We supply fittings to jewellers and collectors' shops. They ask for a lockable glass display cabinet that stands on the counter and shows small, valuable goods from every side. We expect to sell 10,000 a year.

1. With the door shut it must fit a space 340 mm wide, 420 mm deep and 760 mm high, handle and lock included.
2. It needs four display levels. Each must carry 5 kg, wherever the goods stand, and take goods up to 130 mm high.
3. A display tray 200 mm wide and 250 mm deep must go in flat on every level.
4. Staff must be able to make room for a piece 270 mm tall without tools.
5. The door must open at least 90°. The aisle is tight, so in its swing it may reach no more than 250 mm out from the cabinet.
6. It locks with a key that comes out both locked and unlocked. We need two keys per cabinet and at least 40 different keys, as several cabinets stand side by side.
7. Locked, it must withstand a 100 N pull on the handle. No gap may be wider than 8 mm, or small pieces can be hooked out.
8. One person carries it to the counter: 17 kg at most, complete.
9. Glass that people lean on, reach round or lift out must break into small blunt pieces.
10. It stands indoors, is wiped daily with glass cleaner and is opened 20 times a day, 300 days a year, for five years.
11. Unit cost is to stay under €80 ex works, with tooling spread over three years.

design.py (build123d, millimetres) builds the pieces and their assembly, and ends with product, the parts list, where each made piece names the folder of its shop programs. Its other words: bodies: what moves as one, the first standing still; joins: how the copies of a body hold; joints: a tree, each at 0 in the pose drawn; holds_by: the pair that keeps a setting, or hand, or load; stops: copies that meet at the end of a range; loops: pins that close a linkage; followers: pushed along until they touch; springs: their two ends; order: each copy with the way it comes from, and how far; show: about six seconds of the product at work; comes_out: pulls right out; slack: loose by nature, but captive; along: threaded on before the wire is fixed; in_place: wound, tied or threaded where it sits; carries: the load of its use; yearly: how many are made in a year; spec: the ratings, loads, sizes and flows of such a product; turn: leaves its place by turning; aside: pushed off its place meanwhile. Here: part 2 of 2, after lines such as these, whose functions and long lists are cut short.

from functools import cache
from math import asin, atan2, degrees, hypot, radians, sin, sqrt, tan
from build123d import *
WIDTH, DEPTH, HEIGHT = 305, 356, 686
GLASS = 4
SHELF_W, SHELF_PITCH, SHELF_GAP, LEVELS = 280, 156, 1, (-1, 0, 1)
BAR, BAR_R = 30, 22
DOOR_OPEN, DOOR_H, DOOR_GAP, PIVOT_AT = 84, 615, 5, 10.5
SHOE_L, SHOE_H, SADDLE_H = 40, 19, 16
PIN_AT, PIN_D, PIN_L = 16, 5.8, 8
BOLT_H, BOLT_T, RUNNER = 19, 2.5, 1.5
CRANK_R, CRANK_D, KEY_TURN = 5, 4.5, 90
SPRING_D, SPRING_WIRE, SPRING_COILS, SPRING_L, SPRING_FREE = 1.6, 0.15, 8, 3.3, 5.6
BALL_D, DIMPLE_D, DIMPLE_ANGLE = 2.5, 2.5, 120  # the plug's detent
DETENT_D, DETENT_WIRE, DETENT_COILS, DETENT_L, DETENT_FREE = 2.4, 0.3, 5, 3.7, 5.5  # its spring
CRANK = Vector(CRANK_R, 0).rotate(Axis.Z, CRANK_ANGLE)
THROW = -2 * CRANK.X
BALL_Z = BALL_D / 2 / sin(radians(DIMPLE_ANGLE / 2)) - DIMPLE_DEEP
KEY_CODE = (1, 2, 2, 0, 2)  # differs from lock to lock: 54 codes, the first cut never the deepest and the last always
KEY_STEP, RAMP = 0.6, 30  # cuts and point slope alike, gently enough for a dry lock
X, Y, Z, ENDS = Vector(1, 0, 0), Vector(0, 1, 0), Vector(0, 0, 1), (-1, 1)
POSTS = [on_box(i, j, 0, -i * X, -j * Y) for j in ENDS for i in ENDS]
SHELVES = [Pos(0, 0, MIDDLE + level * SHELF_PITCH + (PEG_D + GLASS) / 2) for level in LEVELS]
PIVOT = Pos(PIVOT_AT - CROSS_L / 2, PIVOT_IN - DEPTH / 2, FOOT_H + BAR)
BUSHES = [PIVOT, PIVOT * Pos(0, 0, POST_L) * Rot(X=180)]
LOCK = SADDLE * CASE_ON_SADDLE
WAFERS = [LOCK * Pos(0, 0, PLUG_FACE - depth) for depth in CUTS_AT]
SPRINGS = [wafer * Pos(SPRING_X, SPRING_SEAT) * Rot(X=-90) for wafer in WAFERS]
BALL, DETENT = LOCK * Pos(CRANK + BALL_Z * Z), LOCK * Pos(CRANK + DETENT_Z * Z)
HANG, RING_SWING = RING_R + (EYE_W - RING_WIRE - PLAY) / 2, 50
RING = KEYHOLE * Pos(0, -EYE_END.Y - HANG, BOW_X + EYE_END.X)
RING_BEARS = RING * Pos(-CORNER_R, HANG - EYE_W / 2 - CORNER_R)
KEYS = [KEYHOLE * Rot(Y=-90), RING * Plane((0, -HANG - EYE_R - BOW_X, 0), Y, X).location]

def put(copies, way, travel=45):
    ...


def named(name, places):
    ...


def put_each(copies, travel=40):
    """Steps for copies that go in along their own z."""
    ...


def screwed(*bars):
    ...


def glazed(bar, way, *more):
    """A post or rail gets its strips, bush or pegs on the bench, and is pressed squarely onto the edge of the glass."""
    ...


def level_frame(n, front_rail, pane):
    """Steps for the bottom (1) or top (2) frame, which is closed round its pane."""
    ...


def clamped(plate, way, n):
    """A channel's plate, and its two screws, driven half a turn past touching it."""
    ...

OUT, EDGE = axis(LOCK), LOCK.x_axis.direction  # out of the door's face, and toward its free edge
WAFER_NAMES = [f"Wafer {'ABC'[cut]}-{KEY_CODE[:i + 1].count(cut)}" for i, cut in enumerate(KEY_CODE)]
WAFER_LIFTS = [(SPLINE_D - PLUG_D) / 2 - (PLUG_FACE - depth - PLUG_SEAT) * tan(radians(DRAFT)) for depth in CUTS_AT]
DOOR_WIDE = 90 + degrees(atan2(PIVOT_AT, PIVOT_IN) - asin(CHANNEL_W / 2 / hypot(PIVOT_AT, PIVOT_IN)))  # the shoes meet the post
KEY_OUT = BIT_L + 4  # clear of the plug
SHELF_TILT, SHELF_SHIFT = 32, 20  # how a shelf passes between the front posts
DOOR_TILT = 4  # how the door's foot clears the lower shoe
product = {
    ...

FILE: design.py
    "joints": [
        {"name": "door", "type": "hinge", "on": "frame", "moves": "door", "at": PIVOT.position, "axis": -Z,
         "range": [-DOOR_OPEN, DOOR_WIDE - DOOR_OPEN], "holds_by": "hand"},
        {"name": "turn", "type": "hinge", "on": "door", "moves": "plug", "at": LOCK.position, "axis": -OUT, "range": [0, KEY_TURN],
         "holds_by": ["Detent ball-1", "Lock saddle-1"]},
        {"name": "detent", "type": "slide", "on": "plug", "moves": "detent", "at": BALL.position, "axis": OUT, "range": [0, BALL_D / 2 - BALL_Z]},
        {"name": "bolt", "type": "slide", "on": "door", "moves": "bolt", "at": LOCK.position, "axis": EDGE, "range": [0, THROW]},
        {"name": "key", "type": "slide", "on": "plug", "moves": "key", "at": KEYS[0].position, "axis": OUT,
         "range": [0, KEY_OUT], "comes_out": True},  # only at the two ends of the plug's turn
        # as far as key and spring move a wafer; with the key out, a pick can press it to the spline's floor
        *[{"name": f"wafer {n}", "type": "slide", "on": "plug", "moves": f"wafer {n}", "at": place.position, "axis": Z,
           "range": [-cut * KEY_STEP, lift]} for n, (place, cut, lift) in enumerate(zip(WAFERS, KEY_CODE, WAFER_LIFTS), 1)],
        # ring and spare key are linked, and swing and slide every way
        {"name": "ring", "type": "hinge", "on": "key", "moves": "ring", "at": RING_BEARS.position, "axis": OUT, "slack": True},
        {"name": "spare key", "type": "hinge", "on": "ring", "moves": "spare key", "at": RING.position, "axis": OUT, "slack": True},
    ],
    "stops": [
        {"joint": "door", "at": -DOOR_OPEN, "between": ["Door-1", "Stop cap-1"]},
        {"joint": "door", "at": DOOR_WIDE - DOOR_OPEN, "between": ["Lower hinge shoe-1", "Post-1"]},
        *[{"joint": "turn", "at": at, "between": ["Lock plug-1", "Lock case-1"]} for at in (0, KEY_TURN)],
    ],

    "loops": [{"between": ["bolt", "plug"], "type": "slot", "at": (LOCK * Pos(CRANK.X, CRANK.Y, RUNNER + BOLT_T / 2)).position, "axis": OUT, "along": Z}],
    "followers": [{"joint": "detent", "between": ["Detent ball-1", "Lock saddle-1"], "toward": -1},
                  *[{"joint": f"wafer {n}", "between": [name, "Key-1"], "toward": 1} for n, name in enumerate(WAFER_NAMES, 1)]],
    "springs": [{"copy": "Detent spring-1", "from": ["detent", DETENT.position], "to": ["plug", DETENT.position + DETENT_L * OUT]},
                *[{"copy": f"Wafer spring-{n}", "from": ["plug", place.position], "to": [f"wafer {n}", place.position + SPRING_L * Z]}
                  for n, place in enumerate(SPRINGS, 1)]],
    "order": [
        {"put": ["Back pane-1"]}, *glazed("Post-3", -X), *glazed("Post-4", X),  # the cabinet is built on its back, in a cradle
        put("Side pane-1, Side pane-2", -Y), *glazed("Post-1", -Y), *glazed("Post-2", -Y),
        {"group": "bottom", "steps": level_frame(1, "Sill rail-1", "Mirror-1")}, put("@bottom", -Z),
        {"group": "top", "steps": level_frame(2, "Head rail-1", "Top pane-1")}, put("@top", Z),
        *screwed(*named("Post", POSTS)),
        put("Stop stud-1", -X), put("Stop cap-1", -X),  # the stud takes a drop of thread lock
        put("Foot-1, Foot-2, Foot-3, Foot-4", -Z),
        put("Tie bracket-1, Tie bracket-2", Y), put("Tie screw-1, Tie screw-2", Y),  # the shop moves them to the counter first
        # the shelves are tried here, but travel loose; to pass the open door the buyer tilts them a little more
        *[{"put": [f"Shelf-{n}"], "turn": {"at": place.position + (-SHELF_W / 2, 0, GLASS / 2), "axis": -Y, "angle": SHELF_TILT},
           "path": [[SHELF_SHIFT, 0, 0], [0, 0, -BAR], [0, -DEPTH, 0]]} for n, place in enumerate(SHELVES, 1)],
        {"group": "lock", "steps": [  # greased inside; a headless key of its code holds the wafers flush while the case goes on
            {"put": ["Lock plug-1"]}, *put_each(named("Wafer spring", SPRINGS)), put(", ".join(WAFER_NAMES), Z),
            put("Lock case-1", OUT), *[put(name, -OUT) for name in ("Lock bolt-1", "Detent spring-1", "Detent ball-1", "Lock saddle-1")]]},
        {"group": "door", "steps": [  # the glass lies flat on the bench
            {"put": ["Door-1"]}, put("Hinge liner-1", -Z), put("Hinge liner-2", Z), put("Lock liner-1", EDGE),
            put("Upper hinge shoe-1", Z), *clamped("Hinge pressure plate-2", EDGE, 2),
            put("@lock", EDGE), *clamped("Lock pressure plate-1", Z, 3)]},
        {"put": ["Lower hinge shoe-1"], "path": [(PIN_L + 1) * Z, SHOE_L * EDGE]},
        # the upper pin goes up into its bush; the door's foot swings into the lower shoe, where its weight keeps it against the heel
        {"put": ["@door"], "turn": {"at": BUSHES[1].position + Z, "axis": OUT, "angle": DOOR_TILT}, "path": [-PIN_L * Z, 2 * SHOE_L * EDGE]},
        *clamped("Hinge pressure plate-1", EDGE, 1),
        {"group": "key", "steps": [{"put": ["Key-1"]}, put("Key head-1", OUT)]},  # both heads are moulded on
        {"group": "spare key", "steps": [{"put": ["Key-2"]}, put("Key head-2", Z)]},
        {**put("@key", OUT), "aside": {name: -cut * KEY_STEP * Z for name, cut in zip(WAFER_NAMES, KEY_CODE) if cut}},
        put("@spare key", -Z),
        {"put": ["Key ring-1"], "in_place": "threaded"},
    ],
    "show": [
        {"move": {"door": -DOOR_OPEN}, "seconds": 1.5},
        {"move": {"turn": KEY_TURN, "ring": RING_SWING, "spare key": KEY_TURN - RING_SWING}, "seconds": 0.8},
        {"move": {"key": KEY_OUT}, "seconds": 0.7},
        {"move": {"key": 0}, "seconds": 0.7},
        {"move": {"turn": 0, "ring": 0, "spare key": 0}, "seconds": 0.8},
        {"move": {"door": 0}, "seconds": 1.5},
    ],
    "carries": [{"on": ["Mirror-1", "Shelf-1", "Shelf-2", "Shelf-3"], "newtons": 200}],  # 5 kg on each level
    "spec": {"size": [WIDTH, None, HEIGHT], "grams": 15100,
             "work": [{"drive": "turn", "by": "finger", "out": "bolt", "travel": 7, "newtons": 10}]},
}
